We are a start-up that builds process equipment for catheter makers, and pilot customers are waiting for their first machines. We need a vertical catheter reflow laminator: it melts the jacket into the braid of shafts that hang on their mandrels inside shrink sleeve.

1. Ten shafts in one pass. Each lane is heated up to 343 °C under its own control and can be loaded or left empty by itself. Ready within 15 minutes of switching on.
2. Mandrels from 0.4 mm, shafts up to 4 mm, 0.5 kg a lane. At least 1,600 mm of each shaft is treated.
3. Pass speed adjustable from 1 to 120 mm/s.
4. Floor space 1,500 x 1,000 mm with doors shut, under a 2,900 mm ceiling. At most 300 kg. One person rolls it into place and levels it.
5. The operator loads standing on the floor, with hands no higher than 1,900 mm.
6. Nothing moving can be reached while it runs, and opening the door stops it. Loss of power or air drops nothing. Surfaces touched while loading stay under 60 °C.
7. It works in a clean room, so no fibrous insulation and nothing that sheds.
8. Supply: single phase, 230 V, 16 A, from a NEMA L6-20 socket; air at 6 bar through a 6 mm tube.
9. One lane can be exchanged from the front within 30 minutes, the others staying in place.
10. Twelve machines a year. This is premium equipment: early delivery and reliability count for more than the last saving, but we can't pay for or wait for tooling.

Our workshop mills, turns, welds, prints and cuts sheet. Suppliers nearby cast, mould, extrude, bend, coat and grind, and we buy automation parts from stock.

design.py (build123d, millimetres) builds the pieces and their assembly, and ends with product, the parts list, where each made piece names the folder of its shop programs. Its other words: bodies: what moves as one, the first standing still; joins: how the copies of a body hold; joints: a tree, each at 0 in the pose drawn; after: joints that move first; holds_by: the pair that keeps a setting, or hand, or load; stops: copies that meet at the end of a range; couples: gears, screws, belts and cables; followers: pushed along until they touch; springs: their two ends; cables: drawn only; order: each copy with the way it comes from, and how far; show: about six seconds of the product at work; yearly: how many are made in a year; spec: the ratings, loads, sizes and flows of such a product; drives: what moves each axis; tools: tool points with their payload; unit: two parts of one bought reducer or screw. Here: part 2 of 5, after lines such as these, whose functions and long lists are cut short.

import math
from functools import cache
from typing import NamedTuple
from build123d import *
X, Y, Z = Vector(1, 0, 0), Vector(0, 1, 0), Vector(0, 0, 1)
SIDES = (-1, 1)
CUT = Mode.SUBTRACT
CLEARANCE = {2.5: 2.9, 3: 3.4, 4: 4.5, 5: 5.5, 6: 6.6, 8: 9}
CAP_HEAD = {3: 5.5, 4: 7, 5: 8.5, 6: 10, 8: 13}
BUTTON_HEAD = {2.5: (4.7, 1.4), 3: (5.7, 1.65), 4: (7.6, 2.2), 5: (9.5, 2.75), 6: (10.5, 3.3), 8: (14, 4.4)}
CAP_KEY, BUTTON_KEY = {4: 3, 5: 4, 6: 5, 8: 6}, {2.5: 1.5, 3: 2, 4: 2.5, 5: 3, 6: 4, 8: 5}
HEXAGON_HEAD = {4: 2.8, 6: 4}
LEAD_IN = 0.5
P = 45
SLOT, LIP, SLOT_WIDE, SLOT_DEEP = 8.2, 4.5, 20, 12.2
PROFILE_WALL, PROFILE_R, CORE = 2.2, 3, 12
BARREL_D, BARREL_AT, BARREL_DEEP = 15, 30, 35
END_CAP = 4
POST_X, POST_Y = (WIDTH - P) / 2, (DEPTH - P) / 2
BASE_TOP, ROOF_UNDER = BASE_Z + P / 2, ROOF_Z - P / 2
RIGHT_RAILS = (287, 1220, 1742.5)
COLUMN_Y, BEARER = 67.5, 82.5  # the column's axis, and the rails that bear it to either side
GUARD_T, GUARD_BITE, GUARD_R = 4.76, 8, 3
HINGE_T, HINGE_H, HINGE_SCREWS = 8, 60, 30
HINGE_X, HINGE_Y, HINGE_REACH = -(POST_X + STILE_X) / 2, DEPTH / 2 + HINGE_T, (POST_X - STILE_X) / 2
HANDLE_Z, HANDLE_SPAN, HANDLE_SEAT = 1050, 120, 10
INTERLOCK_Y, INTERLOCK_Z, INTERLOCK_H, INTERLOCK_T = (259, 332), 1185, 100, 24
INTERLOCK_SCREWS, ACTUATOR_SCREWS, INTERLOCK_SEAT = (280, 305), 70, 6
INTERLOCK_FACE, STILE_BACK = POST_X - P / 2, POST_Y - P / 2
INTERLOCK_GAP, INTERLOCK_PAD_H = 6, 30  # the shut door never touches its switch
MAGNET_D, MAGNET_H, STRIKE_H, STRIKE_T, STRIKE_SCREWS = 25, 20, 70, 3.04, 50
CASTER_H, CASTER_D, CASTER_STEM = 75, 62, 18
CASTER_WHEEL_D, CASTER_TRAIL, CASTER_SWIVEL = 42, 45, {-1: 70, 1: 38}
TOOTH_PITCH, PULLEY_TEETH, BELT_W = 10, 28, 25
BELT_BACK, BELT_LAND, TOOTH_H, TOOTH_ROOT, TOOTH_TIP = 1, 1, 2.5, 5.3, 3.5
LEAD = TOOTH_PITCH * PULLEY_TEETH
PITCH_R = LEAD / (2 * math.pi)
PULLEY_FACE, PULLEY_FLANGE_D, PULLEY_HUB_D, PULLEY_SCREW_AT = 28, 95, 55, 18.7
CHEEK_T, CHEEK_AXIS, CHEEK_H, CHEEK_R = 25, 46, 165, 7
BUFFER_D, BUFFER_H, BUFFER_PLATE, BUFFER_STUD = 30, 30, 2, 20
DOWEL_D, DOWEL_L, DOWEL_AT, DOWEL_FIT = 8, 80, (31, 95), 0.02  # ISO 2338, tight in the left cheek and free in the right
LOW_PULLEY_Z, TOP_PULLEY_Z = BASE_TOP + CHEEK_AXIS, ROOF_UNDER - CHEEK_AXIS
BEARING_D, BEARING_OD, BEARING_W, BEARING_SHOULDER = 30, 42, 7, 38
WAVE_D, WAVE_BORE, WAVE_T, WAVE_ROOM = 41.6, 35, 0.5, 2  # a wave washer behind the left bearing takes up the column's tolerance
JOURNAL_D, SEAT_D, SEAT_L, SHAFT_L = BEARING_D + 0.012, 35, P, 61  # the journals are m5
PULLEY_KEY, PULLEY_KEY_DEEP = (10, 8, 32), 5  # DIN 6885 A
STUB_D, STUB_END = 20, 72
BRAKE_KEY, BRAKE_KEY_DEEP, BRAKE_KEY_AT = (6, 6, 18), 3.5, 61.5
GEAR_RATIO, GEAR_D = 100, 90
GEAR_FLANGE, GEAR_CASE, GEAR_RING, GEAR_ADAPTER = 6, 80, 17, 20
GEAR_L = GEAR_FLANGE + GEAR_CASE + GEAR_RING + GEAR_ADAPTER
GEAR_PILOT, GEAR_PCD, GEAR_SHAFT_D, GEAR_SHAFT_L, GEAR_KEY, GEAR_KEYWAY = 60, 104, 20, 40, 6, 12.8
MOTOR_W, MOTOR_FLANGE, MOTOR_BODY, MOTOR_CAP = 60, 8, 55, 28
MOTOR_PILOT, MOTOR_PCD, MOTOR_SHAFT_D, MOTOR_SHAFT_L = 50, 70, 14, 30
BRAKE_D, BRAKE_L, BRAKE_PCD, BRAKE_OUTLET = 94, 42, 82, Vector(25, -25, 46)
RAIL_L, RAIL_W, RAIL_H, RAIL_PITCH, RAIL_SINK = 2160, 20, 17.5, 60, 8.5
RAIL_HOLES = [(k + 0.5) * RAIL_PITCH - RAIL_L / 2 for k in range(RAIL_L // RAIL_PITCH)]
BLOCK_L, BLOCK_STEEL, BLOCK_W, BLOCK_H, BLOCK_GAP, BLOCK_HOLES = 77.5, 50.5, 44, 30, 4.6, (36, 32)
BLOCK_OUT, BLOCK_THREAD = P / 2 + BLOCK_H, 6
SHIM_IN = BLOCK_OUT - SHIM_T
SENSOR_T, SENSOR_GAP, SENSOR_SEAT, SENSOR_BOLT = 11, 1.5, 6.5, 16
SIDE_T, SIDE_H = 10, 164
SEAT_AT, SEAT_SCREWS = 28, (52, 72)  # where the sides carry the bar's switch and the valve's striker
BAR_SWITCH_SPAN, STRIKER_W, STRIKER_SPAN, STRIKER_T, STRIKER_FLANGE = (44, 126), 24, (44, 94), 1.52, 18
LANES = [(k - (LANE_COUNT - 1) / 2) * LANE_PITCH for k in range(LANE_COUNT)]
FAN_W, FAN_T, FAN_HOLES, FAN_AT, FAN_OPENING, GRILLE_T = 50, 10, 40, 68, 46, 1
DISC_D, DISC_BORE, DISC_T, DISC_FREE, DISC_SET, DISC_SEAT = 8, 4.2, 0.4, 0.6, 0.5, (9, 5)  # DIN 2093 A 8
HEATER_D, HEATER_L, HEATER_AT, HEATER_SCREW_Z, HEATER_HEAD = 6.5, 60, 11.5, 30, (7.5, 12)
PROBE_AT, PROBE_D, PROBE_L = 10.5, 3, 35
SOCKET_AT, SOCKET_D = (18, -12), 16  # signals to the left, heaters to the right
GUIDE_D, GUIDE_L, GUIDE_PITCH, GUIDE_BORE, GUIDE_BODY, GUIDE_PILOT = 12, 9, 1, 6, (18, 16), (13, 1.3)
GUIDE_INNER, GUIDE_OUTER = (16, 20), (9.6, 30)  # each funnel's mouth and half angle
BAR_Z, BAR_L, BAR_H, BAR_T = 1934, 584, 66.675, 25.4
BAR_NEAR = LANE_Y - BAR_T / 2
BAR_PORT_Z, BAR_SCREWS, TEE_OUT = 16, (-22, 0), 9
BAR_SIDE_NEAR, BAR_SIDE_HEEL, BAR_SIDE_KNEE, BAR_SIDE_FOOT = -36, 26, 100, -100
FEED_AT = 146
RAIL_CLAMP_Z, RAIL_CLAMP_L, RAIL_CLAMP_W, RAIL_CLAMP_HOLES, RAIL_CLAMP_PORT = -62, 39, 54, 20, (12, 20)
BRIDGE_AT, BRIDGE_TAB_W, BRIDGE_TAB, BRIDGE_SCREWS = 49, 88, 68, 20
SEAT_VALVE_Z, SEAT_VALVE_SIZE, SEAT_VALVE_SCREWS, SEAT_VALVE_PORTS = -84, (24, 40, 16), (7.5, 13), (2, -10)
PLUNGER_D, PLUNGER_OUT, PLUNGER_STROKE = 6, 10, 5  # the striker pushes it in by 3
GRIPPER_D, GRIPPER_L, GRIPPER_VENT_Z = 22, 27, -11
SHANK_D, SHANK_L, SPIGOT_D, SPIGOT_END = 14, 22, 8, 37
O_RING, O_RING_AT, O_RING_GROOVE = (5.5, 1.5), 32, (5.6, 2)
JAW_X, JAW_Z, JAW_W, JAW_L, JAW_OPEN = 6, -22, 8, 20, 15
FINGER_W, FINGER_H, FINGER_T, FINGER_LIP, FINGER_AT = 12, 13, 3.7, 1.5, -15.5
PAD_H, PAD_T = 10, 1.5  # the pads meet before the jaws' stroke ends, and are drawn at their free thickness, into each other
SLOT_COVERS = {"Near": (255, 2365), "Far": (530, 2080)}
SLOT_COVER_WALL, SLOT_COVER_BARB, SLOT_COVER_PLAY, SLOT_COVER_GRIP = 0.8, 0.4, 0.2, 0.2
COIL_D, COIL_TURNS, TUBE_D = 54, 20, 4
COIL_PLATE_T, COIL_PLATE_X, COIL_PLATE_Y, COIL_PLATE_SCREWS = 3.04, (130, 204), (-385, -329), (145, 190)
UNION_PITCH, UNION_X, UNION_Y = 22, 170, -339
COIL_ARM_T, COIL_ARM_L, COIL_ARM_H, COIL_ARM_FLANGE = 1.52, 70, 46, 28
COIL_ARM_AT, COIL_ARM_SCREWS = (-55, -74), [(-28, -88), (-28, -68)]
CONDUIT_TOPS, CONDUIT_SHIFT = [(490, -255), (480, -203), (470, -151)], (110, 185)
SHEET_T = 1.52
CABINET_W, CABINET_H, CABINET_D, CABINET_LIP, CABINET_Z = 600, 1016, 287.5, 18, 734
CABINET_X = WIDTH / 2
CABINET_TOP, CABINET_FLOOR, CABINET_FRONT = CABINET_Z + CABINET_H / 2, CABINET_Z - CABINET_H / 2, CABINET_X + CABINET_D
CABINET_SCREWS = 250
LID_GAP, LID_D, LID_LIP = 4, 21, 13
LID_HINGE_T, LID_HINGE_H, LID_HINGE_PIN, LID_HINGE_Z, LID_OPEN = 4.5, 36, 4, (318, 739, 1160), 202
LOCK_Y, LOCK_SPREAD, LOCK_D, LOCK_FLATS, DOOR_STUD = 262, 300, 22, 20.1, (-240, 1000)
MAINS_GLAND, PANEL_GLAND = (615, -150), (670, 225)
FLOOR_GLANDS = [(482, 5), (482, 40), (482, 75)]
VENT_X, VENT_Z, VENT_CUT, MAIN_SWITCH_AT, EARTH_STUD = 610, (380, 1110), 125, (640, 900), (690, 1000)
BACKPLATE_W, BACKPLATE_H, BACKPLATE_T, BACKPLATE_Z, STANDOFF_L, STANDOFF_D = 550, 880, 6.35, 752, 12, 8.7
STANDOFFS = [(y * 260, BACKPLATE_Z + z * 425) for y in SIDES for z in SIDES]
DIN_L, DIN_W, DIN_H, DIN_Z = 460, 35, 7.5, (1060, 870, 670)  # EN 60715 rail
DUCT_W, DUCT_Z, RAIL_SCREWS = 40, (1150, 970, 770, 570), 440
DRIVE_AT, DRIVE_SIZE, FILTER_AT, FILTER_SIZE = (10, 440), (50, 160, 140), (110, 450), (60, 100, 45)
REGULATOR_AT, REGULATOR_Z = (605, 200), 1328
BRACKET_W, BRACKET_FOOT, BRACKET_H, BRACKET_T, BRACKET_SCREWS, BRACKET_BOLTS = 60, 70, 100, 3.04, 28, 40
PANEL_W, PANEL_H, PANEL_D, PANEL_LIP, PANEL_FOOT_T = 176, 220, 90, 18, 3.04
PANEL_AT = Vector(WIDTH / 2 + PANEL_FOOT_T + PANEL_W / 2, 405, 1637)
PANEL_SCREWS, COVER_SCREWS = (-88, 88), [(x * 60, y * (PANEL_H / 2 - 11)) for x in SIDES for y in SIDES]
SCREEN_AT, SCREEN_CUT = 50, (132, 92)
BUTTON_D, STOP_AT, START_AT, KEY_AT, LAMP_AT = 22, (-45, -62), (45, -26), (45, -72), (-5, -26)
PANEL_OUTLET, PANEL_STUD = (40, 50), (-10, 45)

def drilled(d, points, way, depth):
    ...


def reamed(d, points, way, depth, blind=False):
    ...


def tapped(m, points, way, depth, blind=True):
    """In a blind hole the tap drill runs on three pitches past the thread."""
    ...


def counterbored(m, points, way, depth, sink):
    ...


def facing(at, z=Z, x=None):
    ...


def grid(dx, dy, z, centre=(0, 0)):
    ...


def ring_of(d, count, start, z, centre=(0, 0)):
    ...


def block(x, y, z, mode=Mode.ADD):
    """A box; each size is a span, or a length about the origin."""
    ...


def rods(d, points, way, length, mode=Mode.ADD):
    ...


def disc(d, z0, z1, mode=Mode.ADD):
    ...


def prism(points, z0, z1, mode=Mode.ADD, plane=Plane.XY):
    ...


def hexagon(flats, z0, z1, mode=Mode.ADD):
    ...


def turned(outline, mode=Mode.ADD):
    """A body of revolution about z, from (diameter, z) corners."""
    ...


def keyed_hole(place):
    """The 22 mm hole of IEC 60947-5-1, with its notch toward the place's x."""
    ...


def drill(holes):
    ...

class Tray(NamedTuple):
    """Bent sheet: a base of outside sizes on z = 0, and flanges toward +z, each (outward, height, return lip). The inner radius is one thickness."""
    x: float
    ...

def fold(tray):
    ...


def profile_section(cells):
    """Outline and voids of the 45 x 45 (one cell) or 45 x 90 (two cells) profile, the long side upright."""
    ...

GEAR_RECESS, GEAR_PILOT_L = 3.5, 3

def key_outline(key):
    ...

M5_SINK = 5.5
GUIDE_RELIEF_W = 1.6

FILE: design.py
GUIDE_RELIEF = (GUIDE_D - 1.5 * GUIDE_PITCH, GUIDE_PILOT[1] + GUIDE_RELIEF_W)
GUIDE_STUB = [(GUIDE_D - 1.2, -GUIDE_L), (GUIDE_D, 0.6 - GUIDE_L), (GUIDE_D, -GUIDE_RELIEF[1]), (GUIDE_RELIEF[0], -GUIDE_RELIEF[1]), (GUIDE_RELIEF[0], -GUIDE_PILOT[1]),
              (GUIDE_PILOT[0], -GUIDE_PILOT[1]), (GUIDE_PILOT[0], 0), (GUIDE_BODY[0], 0)]
GUIDE_RIM = [(GUIDE_BODY[0], GUIDE_BODY[1] - LEAD_IN), (GUIDE_BODY[0] - 2 * LEAD_IN, GUIDE_BODY[1])]


def funnel_depth(mouth, angle):
    return (mouth - GUIDE_BORE) / 2 / math.tan(math.radians(angle))


def make_lead_in_guide():
    """Centres the shaft in the chamber; the wide funnel looks inward and catches the tip that comes through the block; threaded M12 x 1"""
    with BuildPart() as guide:
        turned([(GUIDE_BORE, funnel_depth(*GUIDE_OUTER) - GUIDE_L), (GUIDE_OUTER[0], -GUIDE_L), *GUIDE_STUB, *GUIDE_RIM,
                (GUIDE_INNER[0], GUIDE_BODY[1]), (GUIDE_BORE, GUIDE_BODY[1] - funnel_depth(*GUIDE_INNER))])
    return guide.part


# ---------------------------------------------------------------- gripper bar

BAR_SIDE_FAR = BAR_NEAR - COLUMN_Y
BAR_SIDE_X = BLOCK_OUT + SIDE_T / 2
BAR_BLOCK_SCREWS = grid(*BLOCK_HOLES[::-1], SIDE_T)
RAIL_CLAMP_SCREWS = grid(RAIL_CLAMP_HOLES, RAIL_CLAMP_HOLES, SIDE_T, (0, RAIL_CLAMP_Z))
BAR_BRIDGE_SCREWS = [(BRIDGE_AT + SIDE_T / 2, y * BRIDGE_SCREWS, SIDE_T) for y in SIDES]
BAR_SIDE_SCREWS = BAR_BLOCK_SCREWS + RAIL_CLAMP_SCREWS
SEAT_VALVE_HOLES = [(x * SEAT_VALVE_SCREWS[0], SEAT_VALVE_SCREWS[1], SEAT_VALVE_SIZE[2]) for x in SIDES]
BAR_SIDE_HOLES = (drilled(CLEARANCE[5], BAR_SIDE_SCREWS + BAR_BRIDGE_SCREWS, -Z, SIDE_T)
                  + drilled(CLEARANCE[5], [(BAR_SIDE_FAR - TEE_OUT, BAR_PORT_Z, SIDE_T), (FEED_AT, 0, SIDE_T)], -Z, SIDE_T)
                  + tapped(4, [(x, y, SIDE_T) for x, y in COIL_ARM_SCREWS] + [(SEAT_AT + x, SEAT_VALVE_Z + y, SIDE_T) for x, y, _ in SEAT_VALVE_HOLES], -Z, SIDE_T, False)
                  + tapped(5, [(BAR_SIDE_FAR, y, SIDE_T / 2) for y in BAR_SCREWS], -X, 12)
                  + tapped(6, [(0, BAR_SIDE_FOOT, SIDE_T / 2)], Y, 16))


def make_bar_side():
    with BuildPart() as side:
        with BuildSketch() as outline:
            Polygon((BAR_SIDE_NEAR, BAR_SIDE_FOOT), (BAR_SIDE_HEEL, BAR_SIDE_FOOT), (BAR_SIDE_KNEE, -BAR_H / 2), (BAR_SIDE_FAR, -BAR_H / 2), (BAR_SIDE_FAR, BAR_H / 2), (BAR_SIDE_NEAR, BAR_H / 2), align=None)
            fillet([v for v in outline.vertices() if 0 < v.X <= BAR_SIDE_KNEE], 20)
        extrude(amount=SIDE_T)
        drill(BAR_SIDE_HOLES)
    return side.part


BAR_BRIDGE_HOLES = [hole for x in SIDES for hole in tapped(5, [(x * SHIM_IN, y * BRIDGE_SCREWS, SIDE_T / 2) for y in SIDES], -X * x, 12)]


def make_bar_bridge():
    """Joins the two sides behind the belt; its tab meets the upper buffers"""
    with BuildPart() as bridge:
        with BuildSketch() as outline:
            Rectangle(2 * SHIM_IN, BAR_H)
            Rectangle(BRIDGE_TAB_W, BRIDGE_TAB, align=(Align.CENTER, Align.MIN))
            fillet([v for v in outline.vertices() if abs(v.X) < SHIM_IN - 1 and v.Y < BRIDGE_TAB - 1], CHEEK_R)
        extrude(amount=SIDE_T)
        drill(BAR_BRIDGE_HOLES)
    return bridge.part


SHANK_SCREW_Z = SHANK_L / 2 - BAR_H / 2
BAR_END_SCREWS = [(x * BAR_SIDE_X, BAR_T / 2, z) for x in SIDES for z in BAR_SCREWS]
GRIPPER_BAR_HOLES = (reamed(SHANK_D, [(x, 0, -BAR_H / 2) for x in LANES], Z, SHANK_L + 0.5, True)
                     + reamed(SPIGOT_D, [(x, 0, -BAR_H / 2) for x in LANES], Z, SPIGOT_END + 0.5, True)
                     + drilled(5, [(x, 0, -BAR_H / 2) for x in LANES], Z, BAR_H / 2 + BAR_PORT_Z + 3)
                     + tapped(5, [(x, -BAR_T / 2, BAR_PORT_Z) for x in LANES], Y, 9.5)
                     + tapped(5, [(x, BAR_T / 2, SHANK_SCREW_Z) for x in LANES], -Y, 7, False)
                     + counterbored(5, BAR_END_SCREWS, -Y, BAR_T, M5_SINK))


def make_gripper_bar():
    """Each gripper's shank sits in a bore from below; its sealed spigot is fed through the M5 port behind it."""
    with BuildPart() as bar:
        Box(BAR_L, BAR_T, BAR_H)
        drill(GRIPPER_BAR_HOLES)
    return bar.part


FINGER_WAY = JAW_W + 0.1
FINGER_HOLES = tapped(2.5, [(0, 0, FINGER_T)], -Z, FINGER_T, False)


def make_finger():
    """Its two lips straddle the jaw; the pad lies on z = 0."""
    with BuildPart() as finger:
        block(FINGER_W, FINGER_H, (0, FINGER_T + FINGER_LIP))
        block(FINGER_WAY, FINGER_H, (FINGER_T, FINGER_T + FINGER_LIP), CUT)
        drill(FINGER_HOLES)
    return finger.part


PAD = Tray(FINGER_W, PAD_H, PAD_T, [])


def make_finger_pad():
    """Lies flush with the finger's tip, where the jaws open widest"""
    with BuildPart() as pad:
        fold(PAD)
        fillet(pad.edges().filter_by(Axis.Z), 1)
    return pad.part


COIL_PLATE = Tray(COIL_PLATE_X[1] - COIL_PLATE_X[0], COIL_PLATE_Y[1] - COIL_PLATE_Y[0], COIL_PLATE_T, [])
COIL_PLATE_AT = Vector(sum(COIL_PLATE_X) / 2, sum(COIL_PLATE_Y) / 2, ROOF_UNDER - COIL_PLATE_T)
ROOF_UNIONS = [Vector(UNION_X + k * UNION_PITCH, UNION_Y, COIL_PLATE_AT.Z) for k in range(2)]
ROOF_PLATE_SCREWS = [Vector(x, -POST_Y, COIL_PLATE_AT.Z) for x in COIL_PLATE_SCREWS]


def make_coil_plate():
    with BuildPart() as plate:
        fold(COIL_PLATE)
        fillet(plate.edges().filter_by(Axis.Z), 4)
        rods(10.2, [at - COIL_PLATE_AT for at in ROOF_UNIONS], Z, COIL_PLATE_T, CUT)  # M10 bulkhead unions
        rods(CLEARANCE[5], [at - COIL_PLATE_AT for at in ROOF_PLATE_SCREWS], Z, COIL_PLATE_T, CUT)
    return plate.part


COIL_ARM = Tray(COIL_ARM_L, COIL_ARM_H, COIL_ARM_T, [(Y, COIL_ARM_FLANGE, 0)])
ARM_UNIONS = [(-COIL_ARM_L / 2 + 12 + k * UNION_PITCH, COIL_ARM_H / 2, COIL_ARM_FLANGE - 12) for k in range(2)]
ARM_SCREWS = [(x - COIL_ARM_AT[0], y - COIL_ARM_AT[1], COIL_ARM_T) for x, y in COIL_ARM_SCREWS]


def make_coil_arm():
    with BuildPart() as arm:
        fold(COIL_ARM)
        rods(10.2, ARM_UNIONS, -Y, COIL_ARM_T, CUT)  # M10 bulkhead unions
        rods(CLEARANCE[4], ARM_SCREWS, -Z, COIL_ARM_T, CUT)
    return arm.part


# ---------------------------------------------------------------- cabinet and operator panel

WRAP = Tray(CABINET_W, CABINET_H - 2 * SHEET_T, SHEET_T, [(X, CABINET_D, CABINET_LIP), (-X, CABINET_D, CABINET_LIP)])
CABINET_FIXINGS = [(y * CABINET_SCREWS, z) for y in SIDES for z in RIGHT_RAILS[:2]]


def on_far_wall(x, z):
    return Vector(CABINET_W / 2, z - CABINET_Z, x - CABINET_X)


def make_cabinet_wrap():
    """Back and sides in one; z = 0 lies on the frame."""
    with BuildPart() as wrap:
        fold(WRAP)
        rods(CLEARANCE[8], [(y, z - CABINET_Z) for y, z in CABINET_FIXINGS], Z, SHEET_T, CUT)
        rods(STANDOFF_D, [(y, z - CABINET_Z) for y, z in STANDOFFS], Z, SHEET_T, CUT)
        keyed_hole(facing(on_far_wall(*MAIN_SWITCH_AT), X, Z))
        rods(CLEARANCE[6], [on_far_wall(*EARTH_STUD)], -X, SHEET_T, CUT)
        with Locations(*[on_far_wall(VENT_X, z) for z in VENT_Z]):
            Box(4 * SHEET_T, VENT_CUT, VENT_CUT, mode=CUT)
    return wrap.part


DECK = Tray(CABINET_D, CABINET_W, SHEET_T, [(X, CABINET_LIP, 0)], CABINET_LIP + 0.2)
DECK_X = CABINET_X + CABINET_D / 2
CONDUIT_FEET = [(x + CONDUIT_SHIFT[0], y + CONDUIT_SHIFT[1]) for x, y in CONDUIT_TOPS]
BRACKET_AT = Vector(REGULATOR_AT[0] - 20 - BRACKET_FOOT / 2, REGULATOR_AT[1], CABINET_TOP)
BRACKET_FEET = [at[:2] for at in grid(BRACKET_BOLTS, BRACKET_BOLTS, 0, (BRACKET_AT.X - 6, BRACKET_AT.Y))]


def make_cabinet_roof():
    """z = 0 is its top."""
    with BuildPart() as roof:
        fold(DECK)
        for d, places in ((25.3, [MAINS_GLAND, PANEL_GLAND]), (32.3, CONDUIT_FEET), (CLEARANCE[4], BRACKET_FEET)):
            rods(d, [(x - DECK_X, -y) for x, y in places], Z, SHEET_T, CUT)
    return roof.part


def make_cabinet_floor():
    with BuildPart() as floor:
        fold(DECK)
        rods(16.3, [(x - DECK_X, y) for x, y in FLOOR_GLANDS], Z, SHEET_T, CUT)
    return floor.part


LID = Tray(CABINET_W, CABINET_H - 2 * SHEET_T, SHEET_T, [(X, LID_D, LID_LIP), (-X, LID_D, LID_LIP)])
LID_END = Tray(LID_D, CABINET_W, SHEET_T, [(X, LID_LIP, 0)], LID_LIP + 0.2)


def make_cabinet_door():
    """Its return lips carry the seal."""
    with BuildPart() as door:
        fold(LID)
        with BuildSketch(), Locations(*[(-LOCK_Y, y * LOCK_SPREAD) for y in SIDES]):
            Circle((LOCK_D + 0.5) / 2)
            Rectangle(2 * LOCK_D, LOCK_FLATS, mode=Mode.INTERSECT)
        extrude(amount=SHEET_T, mode=CUT)  # the quarter-turn locks' standard cut-out
        rods(6, [(-DOOR_STUD[0], DOOR_STUD[1] - CABINET_Z)], Z, SHEET_T, CUT)  # M6 clinch stud
    return door.part


def make_cabinet_door_end():
    """Welded on above and below, it carries the seal's lip right round."""
    with BuildPart() as end:
        fold(LID_END)
    return end.part


BACKPLATE = Tray(BACKPLATE_W, BACKPLATE_H, BACKPLATE_T, [])
RAIL_FIXINGS = [(y * RAIL_SCREWS / 2, z) for z in DIN_Z for y in SIDES]
DUCT_FIXINGS = [(y * RAIL_SCREWS / 2, z) for z in DUCT_Z for y in SIDES]
UNIT_FIXINGS = [(at[0], at[1] + z * (size[1] / 2 + 7)) for at, size in ((DRIVE_AT, DRIVE_SIZE), (FILTER_AT, FILTER_SIZE)) for z in SIDES]
BACKPLATE_HOLES = tapped(4, [(y, z - BACKPLATE_Z, BACKPLATE_T) for y, z in RAIL_FIXINGS + DUCT_FIXINGS + UNIT_FIXINGS], -Z, BACKPLATE_T, False)


def make_backplate():
    with BuildPart() as plate:
        fold(BACKPLATE)
        fillet(plate.edges().filter_by(Axis.Z), 4)
        rods(CLEARANCE[6] + 0.4, [(y, z - BACKPLATE_Z) for y, z in STANDOFFS], Z, BACKPLATE_T, CUT)
        drill(BACKPLATE_HOLES)
    return plate.part


BRACKET = Tray(BRACKET_FOOT, BRACKET_W, BRACKET_T, [(X, BRACKET_H, 0)])
REGULATOR_SCREWS = [Vector(BRACKET_FOOT / 2 - BRACKET_T, y * BRACKET_SCREWS / 2, REGULATOR_Z - CABINET_TOP) for y in SIDES]


def make_regulator_bracket():
    with BuildPart() as bracket:
        fold(BRACKET)
        rods(CLEARANCE[4], [(x - BRACKET_AT.X, y - BRACKET_AT.Y) for x, y in BRACKET_FEET], Z, BRACKET_T, CUT)
        rods(CLEARANCE[4], REGULATOR_SCREWS, X, BRACKET_T, CUT)
    return bracket.part


PANEL = Tray(PANEL_W, PANEL_H, SHEET_T, [(X, PANEL_D, 0), (-X, PANEL_D, 0), (Y, PANEL_D, PANEL_LIP), (-Y, PANEL_D, PANEL_LIP)])
COVER = Tray(PANEL_W, PANEL_H, SHEET_T, [])
PANEL_FIXINGS = [(SHEET_T - PANEL_W / 2, y, PANEL_AT.Y - POST_Y) for y in PANEL_SCREWS]


def make_panel_box():
    """z = 0 faces the operator"""
    with BuildPart() as box:
        fold(PANEL)
        with Locations((0, SCREEN_AT, 0)):
            Box(*SCREEN_CUT, 2 * SHEET_T, mode=CUT)
        for at in (STOP_AT, START_AT, KEY_AT, LAMP_AT):
            keyed_hole(Pos(*at))
        rods(CLEARANCE[6], PANEL_FIXINGS, -X, SHEET_T, CUT)
        rods(25.3, [(PANEL_OUTLET[0], -PANEL_H / 2, PANEL_OUTLET[1])], Y, SHEET_T, CUT)
        rods(CLEARANCE[6], [(PANEL_STUD[0], -PANEL_H / 2, PANEL_STUD[1])], Y, SHEET_T, CUT)
        rods(5.4, [(x, y, PANEL_D) for x, y in COVER_SCREWS], -Z, SHEET_T, CUT)  # M4 clinch nuts
    return box.part


PANEL_FOOT = Tray(PANEL_D, PANEL_H, PANEL_FOOT_T, [])


def make_panel_foot():
    """Welded all round to the box's end, it closes its corners and lies on the post"""
    with BuildPart() as foot:
        fold(PANEL_FOOT)
        fillet(foot.edges().filter_by(Axis.Z), 2 * SHEET_T)
        rods(CLEARANCE[6], [(z - PANEL_D / 2, y) for _, y, z in PANEL_FIXINGS], Z, PANEL_FOOT_T, CUT)
    return foot.part


def make_panel_cover():
    with BuildPart() as cover:
        fold(COVER)
        fillet(cover.edges().filter_by(Axis.Z), 3)
        rods(CLEARANCE[4], COVER_SCREWS, Z, SHEET_T, CUT)
    return cover.part


# ---------------------------------------------------------------- standard parts

def shank(m, length):
    tip = 0.12 * min(m, 5)
    return [(0, -length), (m - 2 * tip, -length), (m, tip - length), (m, 0)]


def make_cap_screw(m, length):
    with BuildPart() as screw:
        turned([*shank(m, length), (CAP_HEAD[m], 0), (CAP_HEAD[m], m), (0, m)])
        hexagon(CAP_KEY[m], m / 2, m, CUT)
    return screw.part


def make_button_screw(m, length):
    d, h = BUTTON_HEAD[m]
    with BuildPart() as screw:
        turned([*shank(m, length), (d, 0), (0.9 * d, 0.4 * h), (0.7 * m, h), (0, h)])
        hexagon(BUTTON_KEY[m], h / 3, h, CUT)
    return screw.part


def make_set_screw(m, length):
    with BuildPart() as screw:
        turned([*shank(m, length), (0, 0)])
        hexagon(m / 2, -m / 2, 0, CUT)
    return screw.part


def make_hexagon_bolt(m, length):
    with BuildPart() as bolt:
        turned([*shank(m, length), (0, 0)])
        hexagon(CAP_HEAD[m], 0, HEXAGON_HEAD[m])
    return bolt.part


def make_nut(m, flats, height):
    with BuildPart() as nut:
        hexagon(flats, 0, height)
        disc(m, 0, height, CUT)
    return nut.part


def make_sleeve(d, bore, length):
    with BuildPart() as sleeve:
        turned([(bore, 0), (d, 0), (d, length), (bore, length)])
    return sleeve.part


def make_o_ring():
    with BuildPart() as ring:
        Torus(sum(O_RING) / 2, O_RING[1] / 2)
    return ring.part


def make_dowel():
    with BuildPart() as dowel:
        disc(DOWEL_D, 0, DOWEL_L)
        chamfer(dowel.edges().filter_by(GeomType.CIRCLE), 0.8)
    return dowel.part


def make_disc_spring():
    """Drawn at its free height, into the screw's head"""
    with BuildPart() as spring:
        turned([(DISC_D, 0), (DISC_D, DISC_T), (DISC_BORE, DISC_FREE), (DISC_BORE, DISC_FREE - DISC_T)])
    return spring.part


def make_wave_washer():
    """Three waves, 4 high when free; drawn 0.2 into the bearing that it presses on"""
    wave = (WAVE_ROOM + 0.2 - WAVE_T) / 2
    rims = [Edge.make_spline([(x, y, wave * (1 + math.cos(3 * math.atan2(y, x)))) for x, y, _ in ring_of(d, 36, 0, 0)], periodic=True) for d in (WAVE_BORE, WAVE_D)]
    with BuildPart() as washer:
        extrude(Face.make_surface_from_curves(*rims), WAVE_T, dir=Z)
    return washer.part


WASHER_T, LARGE_WASHER_T, LOCK_WASHER_T = 1, 1.6, {6: 1.6, 8: 2}
LUG_T, LUG_END, TAG_T, TAG_END = 0.8, Vector(22, 0, 3.2), 0.5, Vector(4, 0, 10)


def make_earth_lug(m):
    with BuildPart() as lug:
        disc(2 * m, 0, LUG_T)
        block((0, 13), 5, (0, LUG_T))
        rods(5.6, [LUG_END], -X, 10)
        disc(m + 0.4, 0, LUG_T, CUT)
    return lug.part

def make_earth_tag():
    with BuildPart() as tag:
        disc(6.4, 0, TAG_T)
        block((0, TAG_END.X), 3, (0, TAG_T))
        block((TAG_END.X - TAG_T, TAG_END.X), 3, (0, TAG_END.Z))
        disc(3.2, 0, TAG_T, CUT)
    return tag.part


CLIP_AXIS = LOCK_WASHER_T[6] + LUG_END.Z


def make_wire_clip():
    with BuildPart() as clip:
        block(19, 19, (0, 1.5))
        block(8, 7, (0, CLIP_AXIS + 3.5))
        rods(3.6, [(-4, 0, CLIP_AXIS)], X, 8, CUT)
    return clip.part


def make_clinch_stud():
    with BuildPart() as stud:
        turned([(0, 0), (6, 0), (6, 11.4), (4.8, 12), (0, 12)])
    return stud.part


def make_clinch_nut():
    with BuildPart() as nut:
        turned([(4, -0.9), (5.4, -0.9), (5.4, 0), (7.9, 0), (7.9, 2), (4, 2)])
    return nut.part


def make_slot_nut(m):
    half = [(3.9, 1.2), (3.9, 0), (6.75, 0), (6.75, -4), (4.35, -6.4)]
    with BuildPart() as nut:
        prism(half + [(-u, v) for u, v in half[::-1]], -11, 11, plane=Plane.YZ)
        disc(m, -7, 2, CUT)
    return nut.part


def make_key(key):
    with BuildPart() as piece:
        extrude(key_outline(key), key[1])
    return piece.part


# ---------------------------------------------------------------- frame fittings

def make_connector_anchor():
    """Its T-head hooks behind the lips of the other profile; the set screw that draws it in is drawn as one with the barrel"""
    with BuildPart() as anchor:
        rods(CORE - 0.1, [(0, 0, 0)], X, BARREL_AT + CORE)
        block((-LIP, 0), 8, 8)
        block((-LIP - 4, -LIP), CORE, 18)
    return anchor.part


def make_connector_barrel():
    with BuildPart() as barrel:
        rods(BARREL_D - 0.1, [(BARREL_AT, 0, SLOT_DEEP - P / 2)], Z, P - SLOT_DEEP - LIP)
        rods(8, [(BARREL_AT, 0, 0)], Z, P / 2 - 1)
        rods(4, [(BARREL_AT, 0, P / 2)], -Z, 5, CUT)
        rods(CORE, [(0, 0, 0)], X, 2 * BARREL_AT, CUT)
    return barrel.part


PEG_RIB = 0.06  # as crushed


def make_end_cap(cells):
    """The ribs of its peg crush in the profile's core."""
    with BuildPart() as cap:
        block(P, cells * P, (0, END_CAP))
        fillet(cap.edges().filter_by(Axis.Z), PROFILE_R)
        chamfer(cap.edges().group_by(Axis.Z)[-1], 1.5)
        for c in profile_section(cells)[2]:
            rods(CORE - 0.4, [(0, c, 0)], -Z, 10)
            rods(CORE + PEG_RIB, [(0, c, -z) for z in (2, 5)], -Z, 1.5)
        if cells == 1:
            block(SLOT - 0.2, (-P / 2, LIP - P / 2), (-15, 0))
    return cap.part


def make_slot_cover(name):
    """Lies flush with the profile's face, z = 0. Its barbed legs spring against the lips, so that it can't slide down the slot, and are drawn free, into them"""
    low, high = SLOT_COVERS[name]
    outer, knee, foot, wall = (SLOT - SLOT_COVER_PLAY) / 2, SLOT / 2 + SLOT_COVER_GRIP, SLOT_COVER_PLAY - SLOT_DEEP, SLOT_COVER_WALL
    half = [(outer, 0), (knee, -LIP), (knee + SLOT_COVER_BARB, -LIP), (knee, -LIP - 2), (outer, foot), (outer - wall, foot), (knee - wall, -LIP), (outer - wall, -wall)]
    with BuildPart() as cover:
        prism(half + [(-u, v) for u, v in half[::-1]], (low - high) / 2, (high - low) / 2, plane=Plane.YZ)
    return cover.part


def make_caster_frame():
    """Levelling caster; the floor is z = 0 and the wheel trails along +x."""
    r = CASTER_WHEEL_D / 2
    with BuildPart() as frame:
        turned([(50, 10), (CASTER_D, 10), (CASTER_D, 54), (46, 62), (46, 65), (50, 65), (50, 72), (30, 72), (30, CASTER_H), (12, CASTER_H), (12, CASTER_H + CASTER_STEM),
                (0, CASTER_H + CASTER_STEM), (0, 58), (12, 58), (12, 46), (50, 46)])
        fork = [(22, 12), (CASTER_TRAIL + 8, 12), (CASTER_TRAIL + 13, r + 8), (CASTER_TRAIL - 4, 54), (22, 56)]
        for y in SIDES:
            prism(fork, y * 15 - 3, y * 15 + 3, plane=Plane.XZ)
        disc(50, 0, 46, CUT)
        block((-CASTER_D, 0), CASTER_D, (34, 46), CUT)
        block((0, CASTER_D), 24, (0, 52), CUT)
        rods(8, [(CASTER_TRAIL, -20, r + 2)], Y, 40)
    return frame.part


def make_caster_wheel():
    with BuildPart() as wheel:
        rods(CASTER_WHEEL_D, [(CASTER_TRAIL, -11.5, CASTER_WHEEL_D / 2 + 2)], Y, 23)
        fillet(wheel.edges().filter_by(GeomType.CIRCLE), 3)
        rods(8, [(CASTER_TRAIL, -12, CASTER_WHEEL_D / 2 + 2)], Y, 24, CUT)
    return wheel.part


def make_caster_foot():
    with BuildPart() as foot:
        turned([(0, 0), (48, 0), (48, 16), (30, 22), (12, 22), (12, 56), (0, 56)])
    return foot.part


def make_caster_thumbwheel():
    with BuildPart() as wheel:
        turned([(12, 36), (48, 36), (48, 46), (12, 46)])
        rods(7, ring_of(51, 10, 0, 36), Z, 10, CUT)
    return wheel.part


def make_hinge_leaf(side, width, thick, plate, height, screws=(), loose_pin=0):
    """The pin is the z axis. The fixed leaf (side -1) has both outer knuckles, and the pin unless that is driven in later."""
    r, knuckle = thick - 0.5, height / 4
    with BuildPart() as leaf:
        block((0, side * width), (-thick, plate - thick), height)
        disc(2 * r + 0.6, -height / 2, height / 2, CUT)
        for z0, z1 in [(-height / 2, -knuckle), (knuckle, height / 2)] if side < 0 else [(0.1 - knuckle, knuckle - 0.1)]:
            disc(2 * r, z0, z1)
            block((0, side * (r + 1)), (-thick, plate - thick), (z0, z1))
        if loose_pin:
            disc(loose_pin + (0.1 if side > 0 else -0.04), -height / 2, height / 2, CUT)
        else:
            disc(r + 0.1 * (side > 0), -knuckle, knuckle, Mode.ADD if side < 0 else CUT)
        drill(counterbored(6, [(side * HINGE_REACH, 0, z) for z in screws], -Y, thick, 3.5))
    return leaf.part


def make_door_hinge_leaf(side):
    return make_hinge_leaf(side, 42, HINGE_T, HINGE_T, HINGE_H, [z * HINGE_SCREWS / 2 for z in SIDES])


def make_cabinet_hinge_leaf(side):
    return make_hinge_leaf(side, 9, LID_HINGE_T, 1.5, LID_HINGE_H, loose_pin=LID_HINGE_PIN)


def make_cabinet_hinge_pin():
    with BuildPart() as pin:
        turned([*shank(LID_HINGE_PIN, LID_HINGE_H), (7, 0), (6, 1.5), (0, 1.5)])
    return pin.part


def make_door_handle():
    with BuildPart() as handle:
        block(HANDLE_SPAN + 24, 22, (0, 42))
        fillet(handle.edges().filter_by(Axis.Y).group_by(Axis.Z)[-1], 14)
        block(HANDLE_SPAN - 24, 22, (0, 28), CUT)
        drill(counterbored(6, [(x * HANDLE_SPAN / 2, 0, 42) for x in SIDES], -Z, 42, 42 - HANDLE_SEAT))
    return handle.part


def make_door_magnet():
    """A rubber buffer; the magnet that lies in its face is drawn as one with it"""
    with BuildPart() as buffer:
        turned([*shank(6, 10), (MAGNET_D, 0), (MAGNET_D, MAGNET_H - 1), (MAGNET_D - 2, MAGNET_H), (0, MAGNET_H)])
    return buffer.part


ACTUATOR_T = STILE_BACK - INTERLOCK_Y[1] - INTERLOCK_GAP


def make_door_switch():
    """x runs toward the door from its sensing face."""
    with BuildPart() as switch:
        block((INTERLOCK_Y[0] - INTERLOCK_Y[1], 0), INTERLOCK_H, (0, INTERLOCK_T))
        chamfer(switch.edges().filter_by(Axis.X).group_by(Axis.Z)[-1], 3)
        drill(counterbored(5, [(y - INTERLOCK_Y[1], INTERLOCK_Z - RIGHT_RAILS[1], INTERLOCK_T) for y in INTERLOCK_SCREWS], -Z, INTERLOCK_T, INTERLOCK_T - INTERLOCK_SEAT))
    return switch.part


def make_door_actuator():
    with BuildPart() as actuator:
        block(INTERLOCK_T, INTERLOCK_H, (0, ACTUATOR_T))
        fillet(actuator.edges().filter_by(Axis.Z), 5)
        drill(counterbored(5, [(0, y * ACTUATOR_SCREWS / 2, ACTUATOR_T) for y in SIDES], -Z, ACTUATOR_T, ACTUATOR_T - INTERLOCK_SEAT))
    return actuator.part


def make_grommet(d):
    with BuildPart() as grommet:
        turned([(d - 4.5, -1.5), (d + 2, -1.5), (d + 2, 0), (d, 0), (d, GUARD_T), (d + 5, GUARD_T), (d + 5, GUARD_T + 2), (d - 4.5, GUARD_T + 2)])
    return grommet.part


# ---------------------------------------------------------------- guides and drive

def rail_section(play):
    w, waist, h = RAIL_W / 2 + play, 7.3 + play, RAIL_H
    half = [(w, -play), (w, 0.45 * h), (waist, 0.58 * h), (waist, 0.68 * h), (w, 0.8 * h), (w, 0.95 * h + play), (w - 0.9, h + play)]
    return half + [(-u, v) for u, v in half[::-1]]


def make_guide_rail():
    with BuildPart() as rail:
        prism(rail_section(0), -RAIL_L / 2, RAIL_L / 2, plane=Plane.YZ)
        rods(6, [(x, 0, 0) for x in RAIL_HOLES], Z, RAIL_H, CUT)
        rods(9.5, [(x, 0, RAIL_H) for x in RAIL_HOLES], -Z, RAIL_SINK, CUT)
    return rail.part


def make_guide_block():
    with BuildPart() as guide:
        block(BLOCK_STEEL, BLOCK_W, (BLOCK_GAP, BLOCK_H))
        chamfer(guide.edges().filter_by(Axis.X).group_by(Axis.Z)[-1], 0.6)
        prism(rail_section(0.05), -BLOCK_L, BLOCK_L, CUT, Plane.YZ)
        rods(5, grid(*BLOCK_HOLES, BLOCK_H), -Z, BLOCK_THREAD, CUT)
    return guide.part


def make_block_end_caps():
    """They turn the balls round and carry the wipers; the two bottom seals join them."""
    with BuildPart() as caps:
        block(BLOCK_L, BLOCK_W - 1.5, (BLOCK_GAP - 1, BLOCK_H - 1.3))
        block(BLOCK_STEEL, BLOCK_W, (BLOCK_GAP, BLOCK_H), CUT)
        prism(rail_section(0.15), -BLOCK_L, BLOCK_L, CUT, Plane.YZ)
    return caps.part


def make_rail_clamp():
    """Springs in the two cups close its jaws on the rail's flanks; air opens them."""
    with BuildPart() as clamp:
        block(RAIL_CLAMP_L, RAIL_CLAMP_W, (BLOCK_GAP, BLOCK_H))
        rods(16, [(-RAIL_CLAMP_L / 2, y * 19, 17) for y in SIDES], -X, 25)
        prism(rail_section(0), -BLOCK_L, BLOCK_L, CUT, Plane.YZ)
        rods(5, grid(RAIL_CLAMP_HOLES, RAIL_CLAMP_HOLES, BLOCK_H), -Z, BLOCK_THREAD, CUT)
        for y in SIDES:
            rods(5, [(RAIL_CLAMP_PORT[0], y * RAIL_CLAMP_W / 2, RAIL_CLAMP_PORT[1])], -Y * y, 5, CUT)
    return clamp.part


def make_pulley():
    r, face, hub = PITCH_R - BELT_LAND - 0.05, PULLEY_FACE / 2, P / 2 - 0.5
    gap = [(r + 0.5, -3.3), (r - 2.7, -2), (r - 2.7, 2), (r + 0.5, 3.3)]
    with BuildPart() as pulley:
        with BuildSketch():
            Circle(r)
            with PolarLocations(0, PULLEY_TEETH, 180 / PULLEY_TEETH):
                Polygon(*gap[::-1], align=None, mode=CUT)
        extrude(amount=face, both=True)
        for z in SIDES:
            rods(PULLEY_FLANGE_D, [(0, 0, z * face)], Z * z, 1.5)
        disc(PULLEY_HUB_D, -hub, hub)
        disc(SEAT_D, -hub, hub, CUT)
        block((-SEAT_D / 2 - 3.3, 0), PULLEY_KEY[0], P, CUT)
        rods(4, [(0, 0, PULLEY_SCREW_AT)], Y, PULLEY_HUB_D, CUT)
    return pulley.part


BELT_SPAN = TOP_PULLEY_Z - LOW_PULLEY_Z
BELT_L = 2 * BELT_SPAN + LEAD


def on_belt(s, h):
    """The point s along the pitch line and h outside it."""
    half, s = divmod(s, BELT_L / 2)
    t, r = max(s - BELT_SPAN, 0) / PITCH_R, PITCH_R + h
    x, y = min(s, BELT_SPAN) + r * math.sin(t), r * math.cos(t)
    return (BELT_SPAN - x, -y, 0) if half else (x, y, 0)


def make_belt():
    """Cut from the roll; its two ends lie in the carriage's clamps, and it is drawn closed between them"""
    tooth = [(-TOOTH_ROOT / 2, 0), (-TOOTH_TIP / 2, TOOTH_H), (TOOTH_TIP / 2, TOOTH_H), (TOOTH_ROOT / 2, 0)]
    inside = [on_belt((k + 0.5) * TOOTH_PITCH + u, -BELT_LAND - h) for k in range(round(BELT_L / TOOTH_PITCH)) for u, h in tooth]
    with BuildPart() as belt:
        with BuildSketch(mode=Mode.PRIVATE) as back:
            with Locations((BELT_SPAN / 2, 0)):
                SlotCenterToCenter(BELT_SPAN, 2 * (PITCH_R + BELT_BACK))
        extrude(Pos(0, 0, -BELT_W / 2) * Face(back.sketch.face().outer_wire(), [Wire.make_polygon(inside)]), BELT_W, dir=Z, clean=False)
    return belt.part


def make_bearing_outer_ring():
    with BuildPart() as ring:
        turned([(37.8, 0), (BEARING_OD - 0.6, 0), (BEARING_OD, 0.3), (BEARING_OD, BEARING_W - 0.3), (BEARING_OD - 0.6, BEARING_W), (37.8, BEARING_W), (37.8, 5), (39, 5), (39, 2), (37.8, 2)])
    return ring.part


def make_bearing_inner_ring():
    """With its ball set as a ring"""
    with BuildPart() as ring:
        turned([(BEARING_D, 0), (34.2, 0), (34.2, 2.05), (38.9, 2.05), (38.9, 4.95), (34.2, 4.95), (34.2, BEARING_W), (BEARING_D, BEARING_W)])
    return ring.part


GEAR_RING_AT = GEAR_FLANGE + GEAR_CASE
GEAR_INSIDE, GEAR_SPIGOT, HUB_SCREW = 78, 14, Vector(-10.5, 3.5, GEAR_L - GEAR_ADAPTER / 2)


def make_gearhead_flange():
    """Its screws go in from outside, past the case."""
    with BuildPart() as flange:
        block(GEAR_D, GEAR_D, (0, GEAR_FLANGE))
        fillet(flange.edges().filter_by(Axis.Z), 8)
        disc(GEAR_PILOT, -GEAR_PILOT_L, 0)
        disc(GEAR_INSIDE + 4, GEAR_FLANGE, GEAR_SPIGOT)
        disc(25, -GEAR_PILOT_L, GEAR_SPIGOT, CUT)
        rods(CLEARANCE[6], ring_of(GEAR_PCD, 4, 45, 0), Z, GEAR_FLANGE, CUT)
    return flange.part


def make_gearhead_case():
    with BuildPart() as case:
        turned([(GEAR_INSIDE + 4, GEAR_FLANGE), (GEAR_D, GEAR_FLANGE), (GEAR_D, GEAR_RING_AT), (GEAR_INSIDE, GEAR_RING_AT), (GEAR_INSIDE, GEAR_SPIGOT), (GEAR_INSIDE + 4, GEAR_SPIGOT)])
    return case.part


def make_gearhead_input_housing():
    with BuildPart() as housing:
        turned([(30, GEAR_RING_AT), (GEAR_D - 2, GEAR_RING_AT), (GEAR_D, GEAR_RING_AT + 1), (GEAR_D, GEAR_RING_AT + GEAR_RING), (30, GEAR_RING_AT + GEAR_RING)])
        plug = Vector(-GEAR_D / 2, 0, GEAR_RING_AT + GEAR_RING / 2)  # the grease plug, sunk in its seat
        rods(11, [plug], X, 4, CUT)
        rods(8.5, [plug + X], X, 3)
        rods(4, [plug + X], X, 2.5, CUT)
    return housing.part


def make_gearhead_adapter():
    with BuildPart() as adapter:
        turned([(34, GEAR_L - GEAR_ADAPTER), (GEAR_D, GEAR_L - GEAR_ADAPTER), (GEAR_D, GEAR_L - 1), (GEAR_D - 2, GEAR_L), (MOTOR_PILOT, GEAR_L), (MOTOR_PILOT, GEAR_L - 3.5), (34, GEAR_L - 3.5)])
        rods(5, ring_of(MOTOR_PCD, 4, 45, GEAR_L), -Z, 10, CUT)
        rods(8, [HUB_SCREW], Y, GEAR_D, CUT)  # the key's way to the clamp screw
    return adapter.part


def make_gearhead_output():
    """Shaft, key and the planet carriers of both stages as one"""
    with BuildPart() as output:
        turned([(0, -GEAR_SHAFT_L), (GEAR_SHAFT_D - 2, -GEAR_SHAFT_L), (GEAR_SHAFT_D, 1 - GEAR_SHAFT_L), (GEAR_SHAFT_D, -3), (24.9, -3), (24.9, GEAR_SPIGOT + 0.1), (GEAR_INSIDE - 1, GEAR_SPIGOT + 0.1),
                (GEAR_INSIDE - 1, GEAR_RING_AT - 0.1), (13, GEAR_RING_AT - 0.1), (13, GEAR_RING_AT - 16), (0, GEAR_RING_AT - 16)])
        block((0, GEAR_KEYWAY - 0.3), GEAR_KEY, (2 - GEAR_SHAFT_L, -8))
    return output.part


def make_gearhead_input():
    """The first sun and the clamp hub for the motor's shaft"""
    with BuildPart() as sun:
        turned([(0, GEAR_RING_AT - 15), (12, GEAR_RING_AT - 15), (12, GEAR_RING_AT + 0.1), (29.9, GEAR_RING_AT + 0.1), (29.9, GEAR_L - 5), (MOTOR_SHAFT_D, GEAR_L - 5),
                (MOTOR_SHAFT_D, GEAR_L - MOTOR_SHAFT_L - 1), (0, GEAR_L - MOTOR_SHAFT_L - 1)])
        block((-15, 0), 1, (GEAR_L - MOTOR_SHAFT_L + 10, GEAR_L), CUT)
        rods(7.4, [HUB_SCREW], Y, 15, CUT)
        rods(CLEARANCE[4], [HUB_SCREW], -Y, HUB_SCREW.Y, CUT)
        rods(4, [HUB_SCREW], -Y, 20, CUT)
    return sun.part


MOTOR_BACK = MOTOR_FLANGE + MOTOR_BODY
MOTOR_L = MOTOR_BACK + MOTOR_CAP
MOTOR_SOCKETS = [Vector(-MOTOR_W / 2, y * 10, MOTOR_BACK + 12) for y in SIDES]


def motor_section(z0, z1):
    block(MOTOR_W, MOTOR_W, (z0, z1))
    with Locations(*grid(MOTOR_W, MOTOR_W, (z0 + z1) / 2)):
        Box(21, 21, z1 - z0, mode=CUT)


def make_motor_flange():
    with BuildPart() as flange:
        block(MOTOR_W, MOTOR_W, (0, MOTOR_FLANGE))
        chamfer(flange.edges().filter_by(Axis.Z), 3)
        disc(MOTOR_PILOT, -3, 0)
        disc(MOTOR_SHAFT_D + 0.1, -3, MOTOR_FLANGE, CUT)
        rods(CLEARANCE[5], ring_of(MOTOR_PCD, 4, 45, 0), Z, MOTOR_FLANGE, CUT)
    return flange.part


def make_motor_stator():
    with BuildPart() as stator:
        motor_section(MOTOR_FLANGE, MOTOR_BACK)
        disc(31, MOTOR_FLANGE, MOTOR_BACK, CUT)
    return stator.part


def make_motor_encoder():
    """The rear cap, with its bearing seat, the encoder and both sockets."""
    with BuildPart() as cap:
        motor_section(MOTOR_BACK, MOTOR_L)
        disc(8.1, MOTOR_BACK, MOTOR_BACK + 8, CUT)
        disc(36, MOTOR_BACK + 8, MOTOR_L - 8, CUT)
        rods(10, MOTOR_SOCKETS, X, 6, CUT)
    return cap.part


def make_motor_rotor():
    """Shaft, magnets and the encoder's disc"""
    with BuildPart() as rotor:
        turned([(0, -MOTOR_SHAFT_L), (MOTOR_SHAFT_D - 1, -MOTOR_SHAFT_L), (MOTOR_SHAFT_D, 0.5 - MOTOR_SHAFT_L), (MOTOR_SHAFT_D, MOTOR_FLANGE + 0.1), (30, MOTOR_FLANGE + 0.1), (30, MOTOR_BACK - 0.1),
                (8, MOTOR_BACK - 0.1), (8, MOTOR_BACK + 12), (32, MOTOR_BACK + 12), (32, MOTOR_BACK + 13), (0, MOTOR_BACK + 13)])
    return rotor.part


def make_motor_plug():
    with BuildPart() as plug:
        block((-9, 16), 17, (0, 13))
        chamfer(plug.edges().group_by(Axis.Z)[-1], 2)
        disc(10, -6, 0)
        rods(11, [(16, 0, 6)], X, 9)
    return plug.part


BRAKE_DISC = (6, 13.4)


def make_brake_body():
    """Flange with its pilot, three spacer sleeves, and the magnet whose coil frees the disc."""
    with BuildPart() as body:
        turned([(34, -3), (BEARING_SHOULDER - 1, -3), (BEARING_SHOULDER - 0.05, -2.5), (BEARING_SHOULDER - 0.05, 0), (BRAKE_D, 0), (BRAKE_D, BRAKE_DISC[0]), (34, BRAKE_DISC[0])])
        rods(9, ring_of(BRAKE_PCD, 3, 90, 0), Z, BRAKE_DISC[1])
        turned([(36, BRAKE_DISC[1]), (BRAKE_D, BRAKE_DISC[1]), (BRAKE_D, 19), (BRAKE_D - 6, 19), (BRAKE_D - 6, 19.5), (BRAKE_D, 19.5), (BRAKE_D, BRAKE_L - 0.5), (BRAKE_D - 1, BRAKE_L), (36, BRAKE_L)])
        rods(8, [BRAKE_OUTLET], -Z, BRAKE_OUTLET.Z - BRAKE_L)
        drill(counterbored(5, ring_of(BRAKE_PCD, 3, 90, BRAKE_L), -Z, BRAKE_L, 5))
    return body.part


def make_brake_disc():
    with BuildPart() as rotor:
        turned([(STUB_D, BRAKE_DISC[0] + 0.1), (70, BRAKE_DISC[0] + 0.1), (70, BRAKE_DISC[1] - 0.1), (34, BRAKE_DISC[1] - 0.1), (34, 24), (STUB_D, 24)])
        block((-STUB_D / 2 - 2.8, 0), BRAKE_KEY[0], (0, BRAKE_L), CUT)
    return rotor.part


def make_buffer_stud():
    with BuildPart() as stud:
        turned([*shank(8, BUFFER_STUD), (BUFFER_D, 0), (BUFFER_D, BUFFER_PLATE), (0, BUFFER_PLATE)])
    return stud.part


def make_buffer():
    with BuildPart() as buffer:
        disc(BUFFER_D, BUFFER_PLATE, BUFFER_H - BUFFER_PLATE)
    return buffer.part


def make_buffer_plate():
    """Spreads the blow over the whole rubber."""
    with BuildPart() as plate:
        disc(BUFFER_D, BUFFER_H - BUFFER_PLATE, BUFFER_H)
    return plate.part


def make_limit_switch():
    """A tongue guides it in the slot; a spanner reaches its bolt from the side, past the belt"""
    with BuildPart() as switch:
        block((-15, SENSOR_BOLT - 9), 18, (0, SENSOR_T))
        block((-15, SENSOR_BOLT + 7), 18, (0, SENSOR_SEAT))
        block((-15, SENSOR_BOLT - 9), SLOT - 0.2, (-2, 0))
        rods(CLEARANCE[4], [(SENSOR_BOLT, 0, 0)], Z, SENSOR_SEAT, CUT)
    return switch.part


BAR_SWITCH_SEAT = 7


def make_bar_switch():
    """x runs up the carriage's side; its head sees the bar's side plate 12 mm before the feet touch"""
    with BuildPart() as switch:
        block(BAR_SWITCH_SPAN, 18, (0, SENSOR_T))
        block((SIDE_H / 2, BAR_SWITCH_SPAN[1]), 18, (0, SENSOR_GAP), CUT)
        drill(counterbored(4, [(x, 0, SENSOR_T) for x in SEAT_SCREWS], -Z, SENSOR_T, SENSOR_T - BAR_SWITCH_SEAT))
    return switch.part


# ---------------------------------------------------------------- chamber parts

def make_fan():
    with BuildPart() as fan:
        block(FAN_W, FAN_W, (0, FAN_T))
        fillet(fan.edges().filter_by(Axis.Z), 4)
        disc(47, 0, FAN_T, CUT)
        disc(24, 0, FAN_T - 1)
        with PolarLocations(17.5, 4, 45), Locations((0, 0, 0.75)):
            Box(13, 2.5, 1.5)
        with PolarLocations(16.5, 7), Locations((0, 0, 5.5)):
            Box(11, 9, 0.8, rotation=(35, 0, 0))
        rods(4.3, grid(FAN_HOLES, FAN_HOLES, 0), Z, FAN_T, CUT)
    return fan.part


def make_fan_grille():
    with BuildPart() as grille:
        with BuildSketch():
            for d in (47, 35, 23):
                Circle(d / 2)
                Circle(d / 2 - 1.5, mode=CUT)
            Circle(6)
            for turn in (45, 135):
                Rectangle(FAN_HOLES * math.sqrt(2), 3, rotation=turn)
            with GridLocations(FAN_HOLES, FAN_HOLES, 2, 2):
                Circle(3.8)
                Circle(CLEARANCE[3] / 2, mode=CUT)
        extrude(amount=GRILLE_T)
    return grille.part


def make_heater():
    """The ceramic head stands on the block and keeps the leads off it"""
    sheath, (head, tall) = HEATER_D - 0.05, HEATER_HEAD
    with BuildPart() as heater:
        turned([(0, -HEATER_L), (sheath - 1, -HEATER_L), (sheath, 0.5 - HEATER_L), (sheath, 0), (head, 0), (head, tall), (0, tall)])
    return heater.part


PROBE_TAIL = 20


def make_thermocouple():
    with BuildPart() as probe:
        turned([(0, 0.5 - PROBE_L), (PROBE_D, 0.5 - PROBE_L), (PROBE_D, -6), (6, -6), (6, 0), (4, 0), (4, PROBE_TAIL), (0, PROBE_TAIL)])
        hexagon(8, 0, 8)
    return probe.part


SOCKET_IN, SOCKET_FLANGE, SOCKET_OUT, PLUG_AXIS, PLUG_ARM = 15, 4, 14, 21, 28


def make_chamber_socket():
    """It has the pins, so that no live contact of the cable lies bare"""
    with BuildPart() as socket:
        turned([(0, -SOCKET_IN), (SOCKET_D, -SOCKET_IN), (SOCKET_D, 0), (12, 0), (12, SOCKET_OUT), (0, SOCKET_OUT)])
        hexagon(19, 0, SOCKET_FLANGE)
    return socket.part


def make_chamber_plug():
    with BuildPart() as plug:
        turned([(12, SOCKET_FLANGE + 1), (15, SOCKET_FLANGE + 1), (15, SOCKET_OUT + 2), (13, SOCKET_OUT + 2), (13, PLUG_AXIS + 5), (0, PLUG_AXIS + 5), (0, SOCKET_OUT), (12, SOCKET_OUT)])
        rods(9, [(0, 0, PLUG_AXIS)], -Y, PLUG_ARM)
    return plug.part


def make_cable_saddle():
    """Twists into the slot and bridges ten cables in two tiers."""
    with BuildPart() as saddle:
        block(14, 40, (0, 12.5))
        block(14, 34, (1.5, 10.5), CUT)
        disc(7.5, -LIP, 0)
        block(7.5, 13, (-LIP - 2, -LIP))
    return saddle.part


# ---------------------------------------------------------------- air

JAW_PIN, JAW_BACK, GRIPPER_VENT_DEEP = 3, 2, 7.5


def make_gripper_body():
    """Its piston and spring lie inside; the toggle on the operator's side lets the line's air in or vents it to either flank, so each lane is loaded by itself."""
    with BuildPart() as body:
        turned([(0, -GRIPPER_L), (GRIPPER_D - 2, -GRIPPER_L), (GRIPPER_D, 1 - GRIPPER_L), (GRIPPER_D, 0), (SHANK_D, 0), (SHANK_D, SHANK_L - 1), (SHANK_D - 2, SHANK_L),
                (SPIGOT_D - 0.05, SHANK_L), (SPIGOT_D - 0.05, SPIGOT_END - 0.5), (SPIGOT_D - 1, SPIGOT_END), (3, SPIGOT_END), (3, 0), (0, 0)])
        turned([(d, O_RING_AT + z * O_RING_GROOVE[1] / 2) for d, z in ((O_RING_GROOVE[0], -1), (GRIPPER_D, -1), (GRIPPER_D, 1), (O_RING_GROOVE[0], 1))], CUT)
        block(GRIPPER_D, JAW_W + 0.2, (-GRIPPER_L, JAW_Z + 5), CUT)
        rods(JAW_PIN, [(x * JAW_X, -9.5, JAW_Z) for x in SIDES], Y, 19)
        rods(7, [(0, GRIPPER_D / 2 - 1, GRIPPER_VENT_Z)], Y, 6)
        rods(3, [(0, GRIPPER_D / 2, GRIPPER_VENT_Z)], Y, 15)
        for x in SIDES:
            rods(5, [(x * GRIPPER_D / 2, 0, GRIPPER_VENT_Z)], -X * x, GRIPPER_VENT_DEEP, CUT)
    return body.part


def make_silencer():
    with BuildPart() as silencer:
        turned([*shank(5, 4), (7, 0), (7, 9), (4, 9), (4, 15), (0, 15)])
    return silencer.part


def make_gripper_jaw():
    """Swings about y; it shuts toward -x."""
    with BuildPart() as jaw:
        rods(JAW_W, [(0, -JAW_W / 2, 0)], Y, JAW_W)
        block((-1, JAW_BACK), JAW_W, (-JAW_L, 0))
        rods(JAW_PIN + 0.06, [(0, -JAW_W / 2, 0)], Y, JAW_W, CUT)
        rods(CLEARANCE[2.5], [(-1, 0, FINGER_AT)], X, JAW_BACK + 1, CUT)
    return jaw.part


PLUNGER_WAY = Vector(0, -SEAT_VALVE_SIZE[1] / 2, SEAT_VALVE_SIZE[2] / 2)
PLUNGER_NECK, PLUNGER_COLLAR, SEAT_VALVE_PORT = 4, (8, 2), SEAT_VALVE_SIZE[2] + 6


def make_seat_valve():
    """Lies in the clamps' air line, and vents them unless its plunger is pushed in"""
    ports = [(0, y, SEAT_VALVE_PORT) for y in SEAT_VALVE_PORTS]
    with BuildPart() as valve:
        block(*SEAT_VALVE_SIZE[:2], (0, SEAT_VALVE_SIZE[2]))
        rods(9, ports, -Z, 6)
        rods(TUBE_D, ports, -Z, 9, CUT)
        rods(PLUNGER_D + 0.1, [PLUNGER_WAY], Y, PLUNGER_NECK, CUT)
        rods(PLUNGER_COLLAR[0] + 0.1, [PLUNGER_WAY + Y * PLUNGER_NECK], Y, PLUNGER_COLLAR[1] + PLUNGER_STROKE, CUT)
        rods(CLEARANCE[4], SEAT_VALVE_HOLES, -Z, SEAT_VALVE_SIZE[2], CUT)
    return valve.part


def make_valve_plunger():
    with BuildPart() as plunger:
        rods(PLUNGER_D, [PLUNGER_WAY - Y * PLUNGER_OUT], Y, PLUNGER_OUT + PLUNGER_NECK)
        chamfer(plunger.edges().sort_by(Axis.Y)[0], 1)
        rods(PLUNGER_COLLAR[0], [PLUNGER_WAY + Y * PLUNGER_NECK], Y, PLUNGER_COLLAR[1])
    return plunger.part


TEE_ARM = 13


def make_push_in(arms, thread=5, length=4, way=2.5):
    """A tee or an elbow; its arms lie along x."""
    with BuildPart() as fitting:
        disc(thread, -length, 0)
        hexagon(thread + 4, 0, 3)
        block(14, 12, (3, 2 * TEE_OUT - 3))
        for x in arms:
            rods(9, [(0, 0, TEE_OUT)], X * x, TEE_ARM)
            rods(TUBE_D, [(0, 0, TEE_OUT)], X * x, TEE_ARM, CUT)
        disc(way, -length, TEE_OUT - 2, CUT)
        disc(2.5, 0, TEE_OUT, CUT)
    return fitting.part


def make_blanking_plug():
    """Shuts the port of a rail clamp that takes no tube; its collar carries the sealing ring"""
    with BuildPart() as plug:
        turned([*shank(5, 4), (8, 0), (8, 3), (0, 3)])
        hexagon(2.5, 0.5, 3, CUT)
    return plug.part


UNION_END = 20
